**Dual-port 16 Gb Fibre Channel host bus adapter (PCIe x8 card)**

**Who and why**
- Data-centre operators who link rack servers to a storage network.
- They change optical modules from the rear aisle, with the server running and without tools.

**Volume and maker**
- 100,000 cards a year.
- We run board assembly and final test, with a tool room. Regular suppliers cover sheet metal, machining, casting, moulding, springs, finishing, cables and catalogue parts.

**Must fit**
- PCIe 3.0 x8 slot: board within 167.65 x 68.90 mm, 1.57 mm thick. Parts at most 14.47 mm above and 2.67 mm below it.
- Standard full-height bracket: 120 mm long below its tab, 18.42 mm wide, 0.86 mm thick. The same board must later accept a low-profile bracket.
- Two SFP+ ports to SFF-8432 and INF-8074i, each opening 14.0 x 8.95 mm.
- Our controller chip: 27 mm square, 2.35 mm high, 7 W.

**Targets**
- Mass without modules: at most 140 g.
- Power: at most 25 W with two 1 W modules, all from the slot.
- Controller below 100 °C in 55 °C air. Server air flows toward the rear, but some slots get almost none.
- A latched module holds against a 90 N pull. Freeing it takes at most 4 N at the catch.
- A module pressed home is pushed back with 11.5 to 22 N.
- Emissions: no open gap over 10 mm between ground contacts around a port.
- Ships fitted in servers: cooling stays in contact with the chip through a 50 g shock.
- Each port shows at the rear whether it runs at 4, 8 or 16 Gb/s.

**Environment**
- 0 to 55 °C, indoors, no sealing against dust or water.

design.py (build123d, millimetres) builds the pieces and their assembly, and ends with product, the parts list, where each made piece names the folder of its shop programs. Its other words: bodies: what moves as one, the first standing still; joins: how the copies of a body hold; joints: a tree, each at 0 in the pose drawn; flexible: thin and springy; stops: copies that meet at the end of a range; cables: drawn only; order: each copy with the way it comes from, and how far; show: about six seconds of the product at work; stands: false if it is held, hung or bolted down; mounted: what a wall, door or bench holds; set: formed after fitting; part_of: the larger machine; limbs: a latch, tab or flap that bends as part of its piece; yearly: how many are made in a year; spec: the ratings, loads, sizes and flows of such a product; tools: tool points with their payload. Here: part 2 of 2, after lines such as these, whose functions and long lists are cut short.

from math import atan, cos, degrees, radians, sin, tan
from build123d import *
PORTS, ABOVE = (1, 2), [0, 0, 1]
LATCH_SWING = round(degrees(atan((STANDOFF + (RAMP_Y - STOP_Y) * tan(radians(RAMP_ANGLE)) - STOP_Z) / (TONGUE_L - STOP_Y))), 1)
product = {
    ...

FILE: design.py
    "order": [
        {"put": ["Board-1"]},
        {"put": ["Controller-1", "SFP connector-1", "SFP connector-2", "Fan header-1"], "from": ABOVE, "travel": 10},
        *[step for i in PORTS for step in (
            {"group": f"port {i}", "steps": [{"put": [f"Cage-{i}"]}, {"put": [f"Cage floor-{i}"], "from": [0, 0, -1], "travel": 10},
                                             {"put": [f"EMI spring collar-{i}"], "from": [0, -1, 0], "travel": 10},
                                             {"put": [f"Kick-out spring-{i}"], "from": [0, 0, -1], "travel": 14}]},
            {"put": [f"@port {i}"], "from": ABOVE, "travel": 15})],
        {"put": ["Light pipe-1", "Light pipe-2"], "from": ABOVE, "travel": 15},
        {"put": ["Light pipe hood-1", "Light pipe hood-2"], "from": ABOVE, "travel": 16},
        {"group": "cooler", "steps": [
            {"put": ["Heat sink-1"]},
            {"group": "fan", "steps": [{"put": ["Fan base-1"]}, {"put": ["Fan motor stator-1", "Fan motor rotor-1"], "from": ABOVE, "travel": 12}]},
            {"put": ["@fan"], "from": ABOVE, "travel": 12},
            {"put": [f"Fan screw, thread lock-{i}" for i in (1, 2, 3)], "from": ABOVE, "travel": 12},
            {"put": ["Impeller-1"], "from": ABOVE, "travel": 12},
            {"put": [f"Pin spring-{i}" for i in range(1, 5)], "from": ABOVE, "travel": 12},
            {"put": [f"Push pin-{i}" for i in range(1, 5)], "from": ABOVE, "travel": 20},
            {"put": ["Thermal pad-1"], "from": [0, 0, -1], "travel": 5}]},
        {"put": ["@cooler"], "from": ABOVE, "travel": 15},
        {"put": ["Fan plug-1"], "from": ABOVE, "travel": 10},
        {"put": ["Bracket-1"], "from": [0, -1, 0], "travel": 20},
        {"put": [f"Bracket screw, thread lock-{i}" for i in (1, 2)], "from": ABOVE, "travel": 20},
    ],
    "show": [{"move": {f"latch {i}": LATCH_SWING for i in PORTS}, "seconds": 0.6}, {"move": {f"latch {i}": 0 for i in PORTS}, "seconds": 0.4},
             {"light": True, "seconds": 1}, {"move": {"fan": 2160}, "seconds": 4, "steady": True}],
    "stands": False, "mounted": ["Bracket-1"], "part_of": "server",  # the slot carries the fingers as well
    "spec": {
        "mates": [["Board-1", "PCIe card"], ["Bracket-1", "PCIe bracket"], ["Cage-1", "SFP cage"], ["Cage-2", "SFP cage"]],
        "swap": {"pull": [-1, 0, 0], "grip": "Bracket-1", "tools": True},
        "air": {"in": [0, 1, 0], "watts": 12, "rise": 15, "inlet": 55},
        "volts": 12, "watts": 12, "grams": 110, "ambient": 55, "celsius": [0, 55], "rpm": 5500,
    },
}
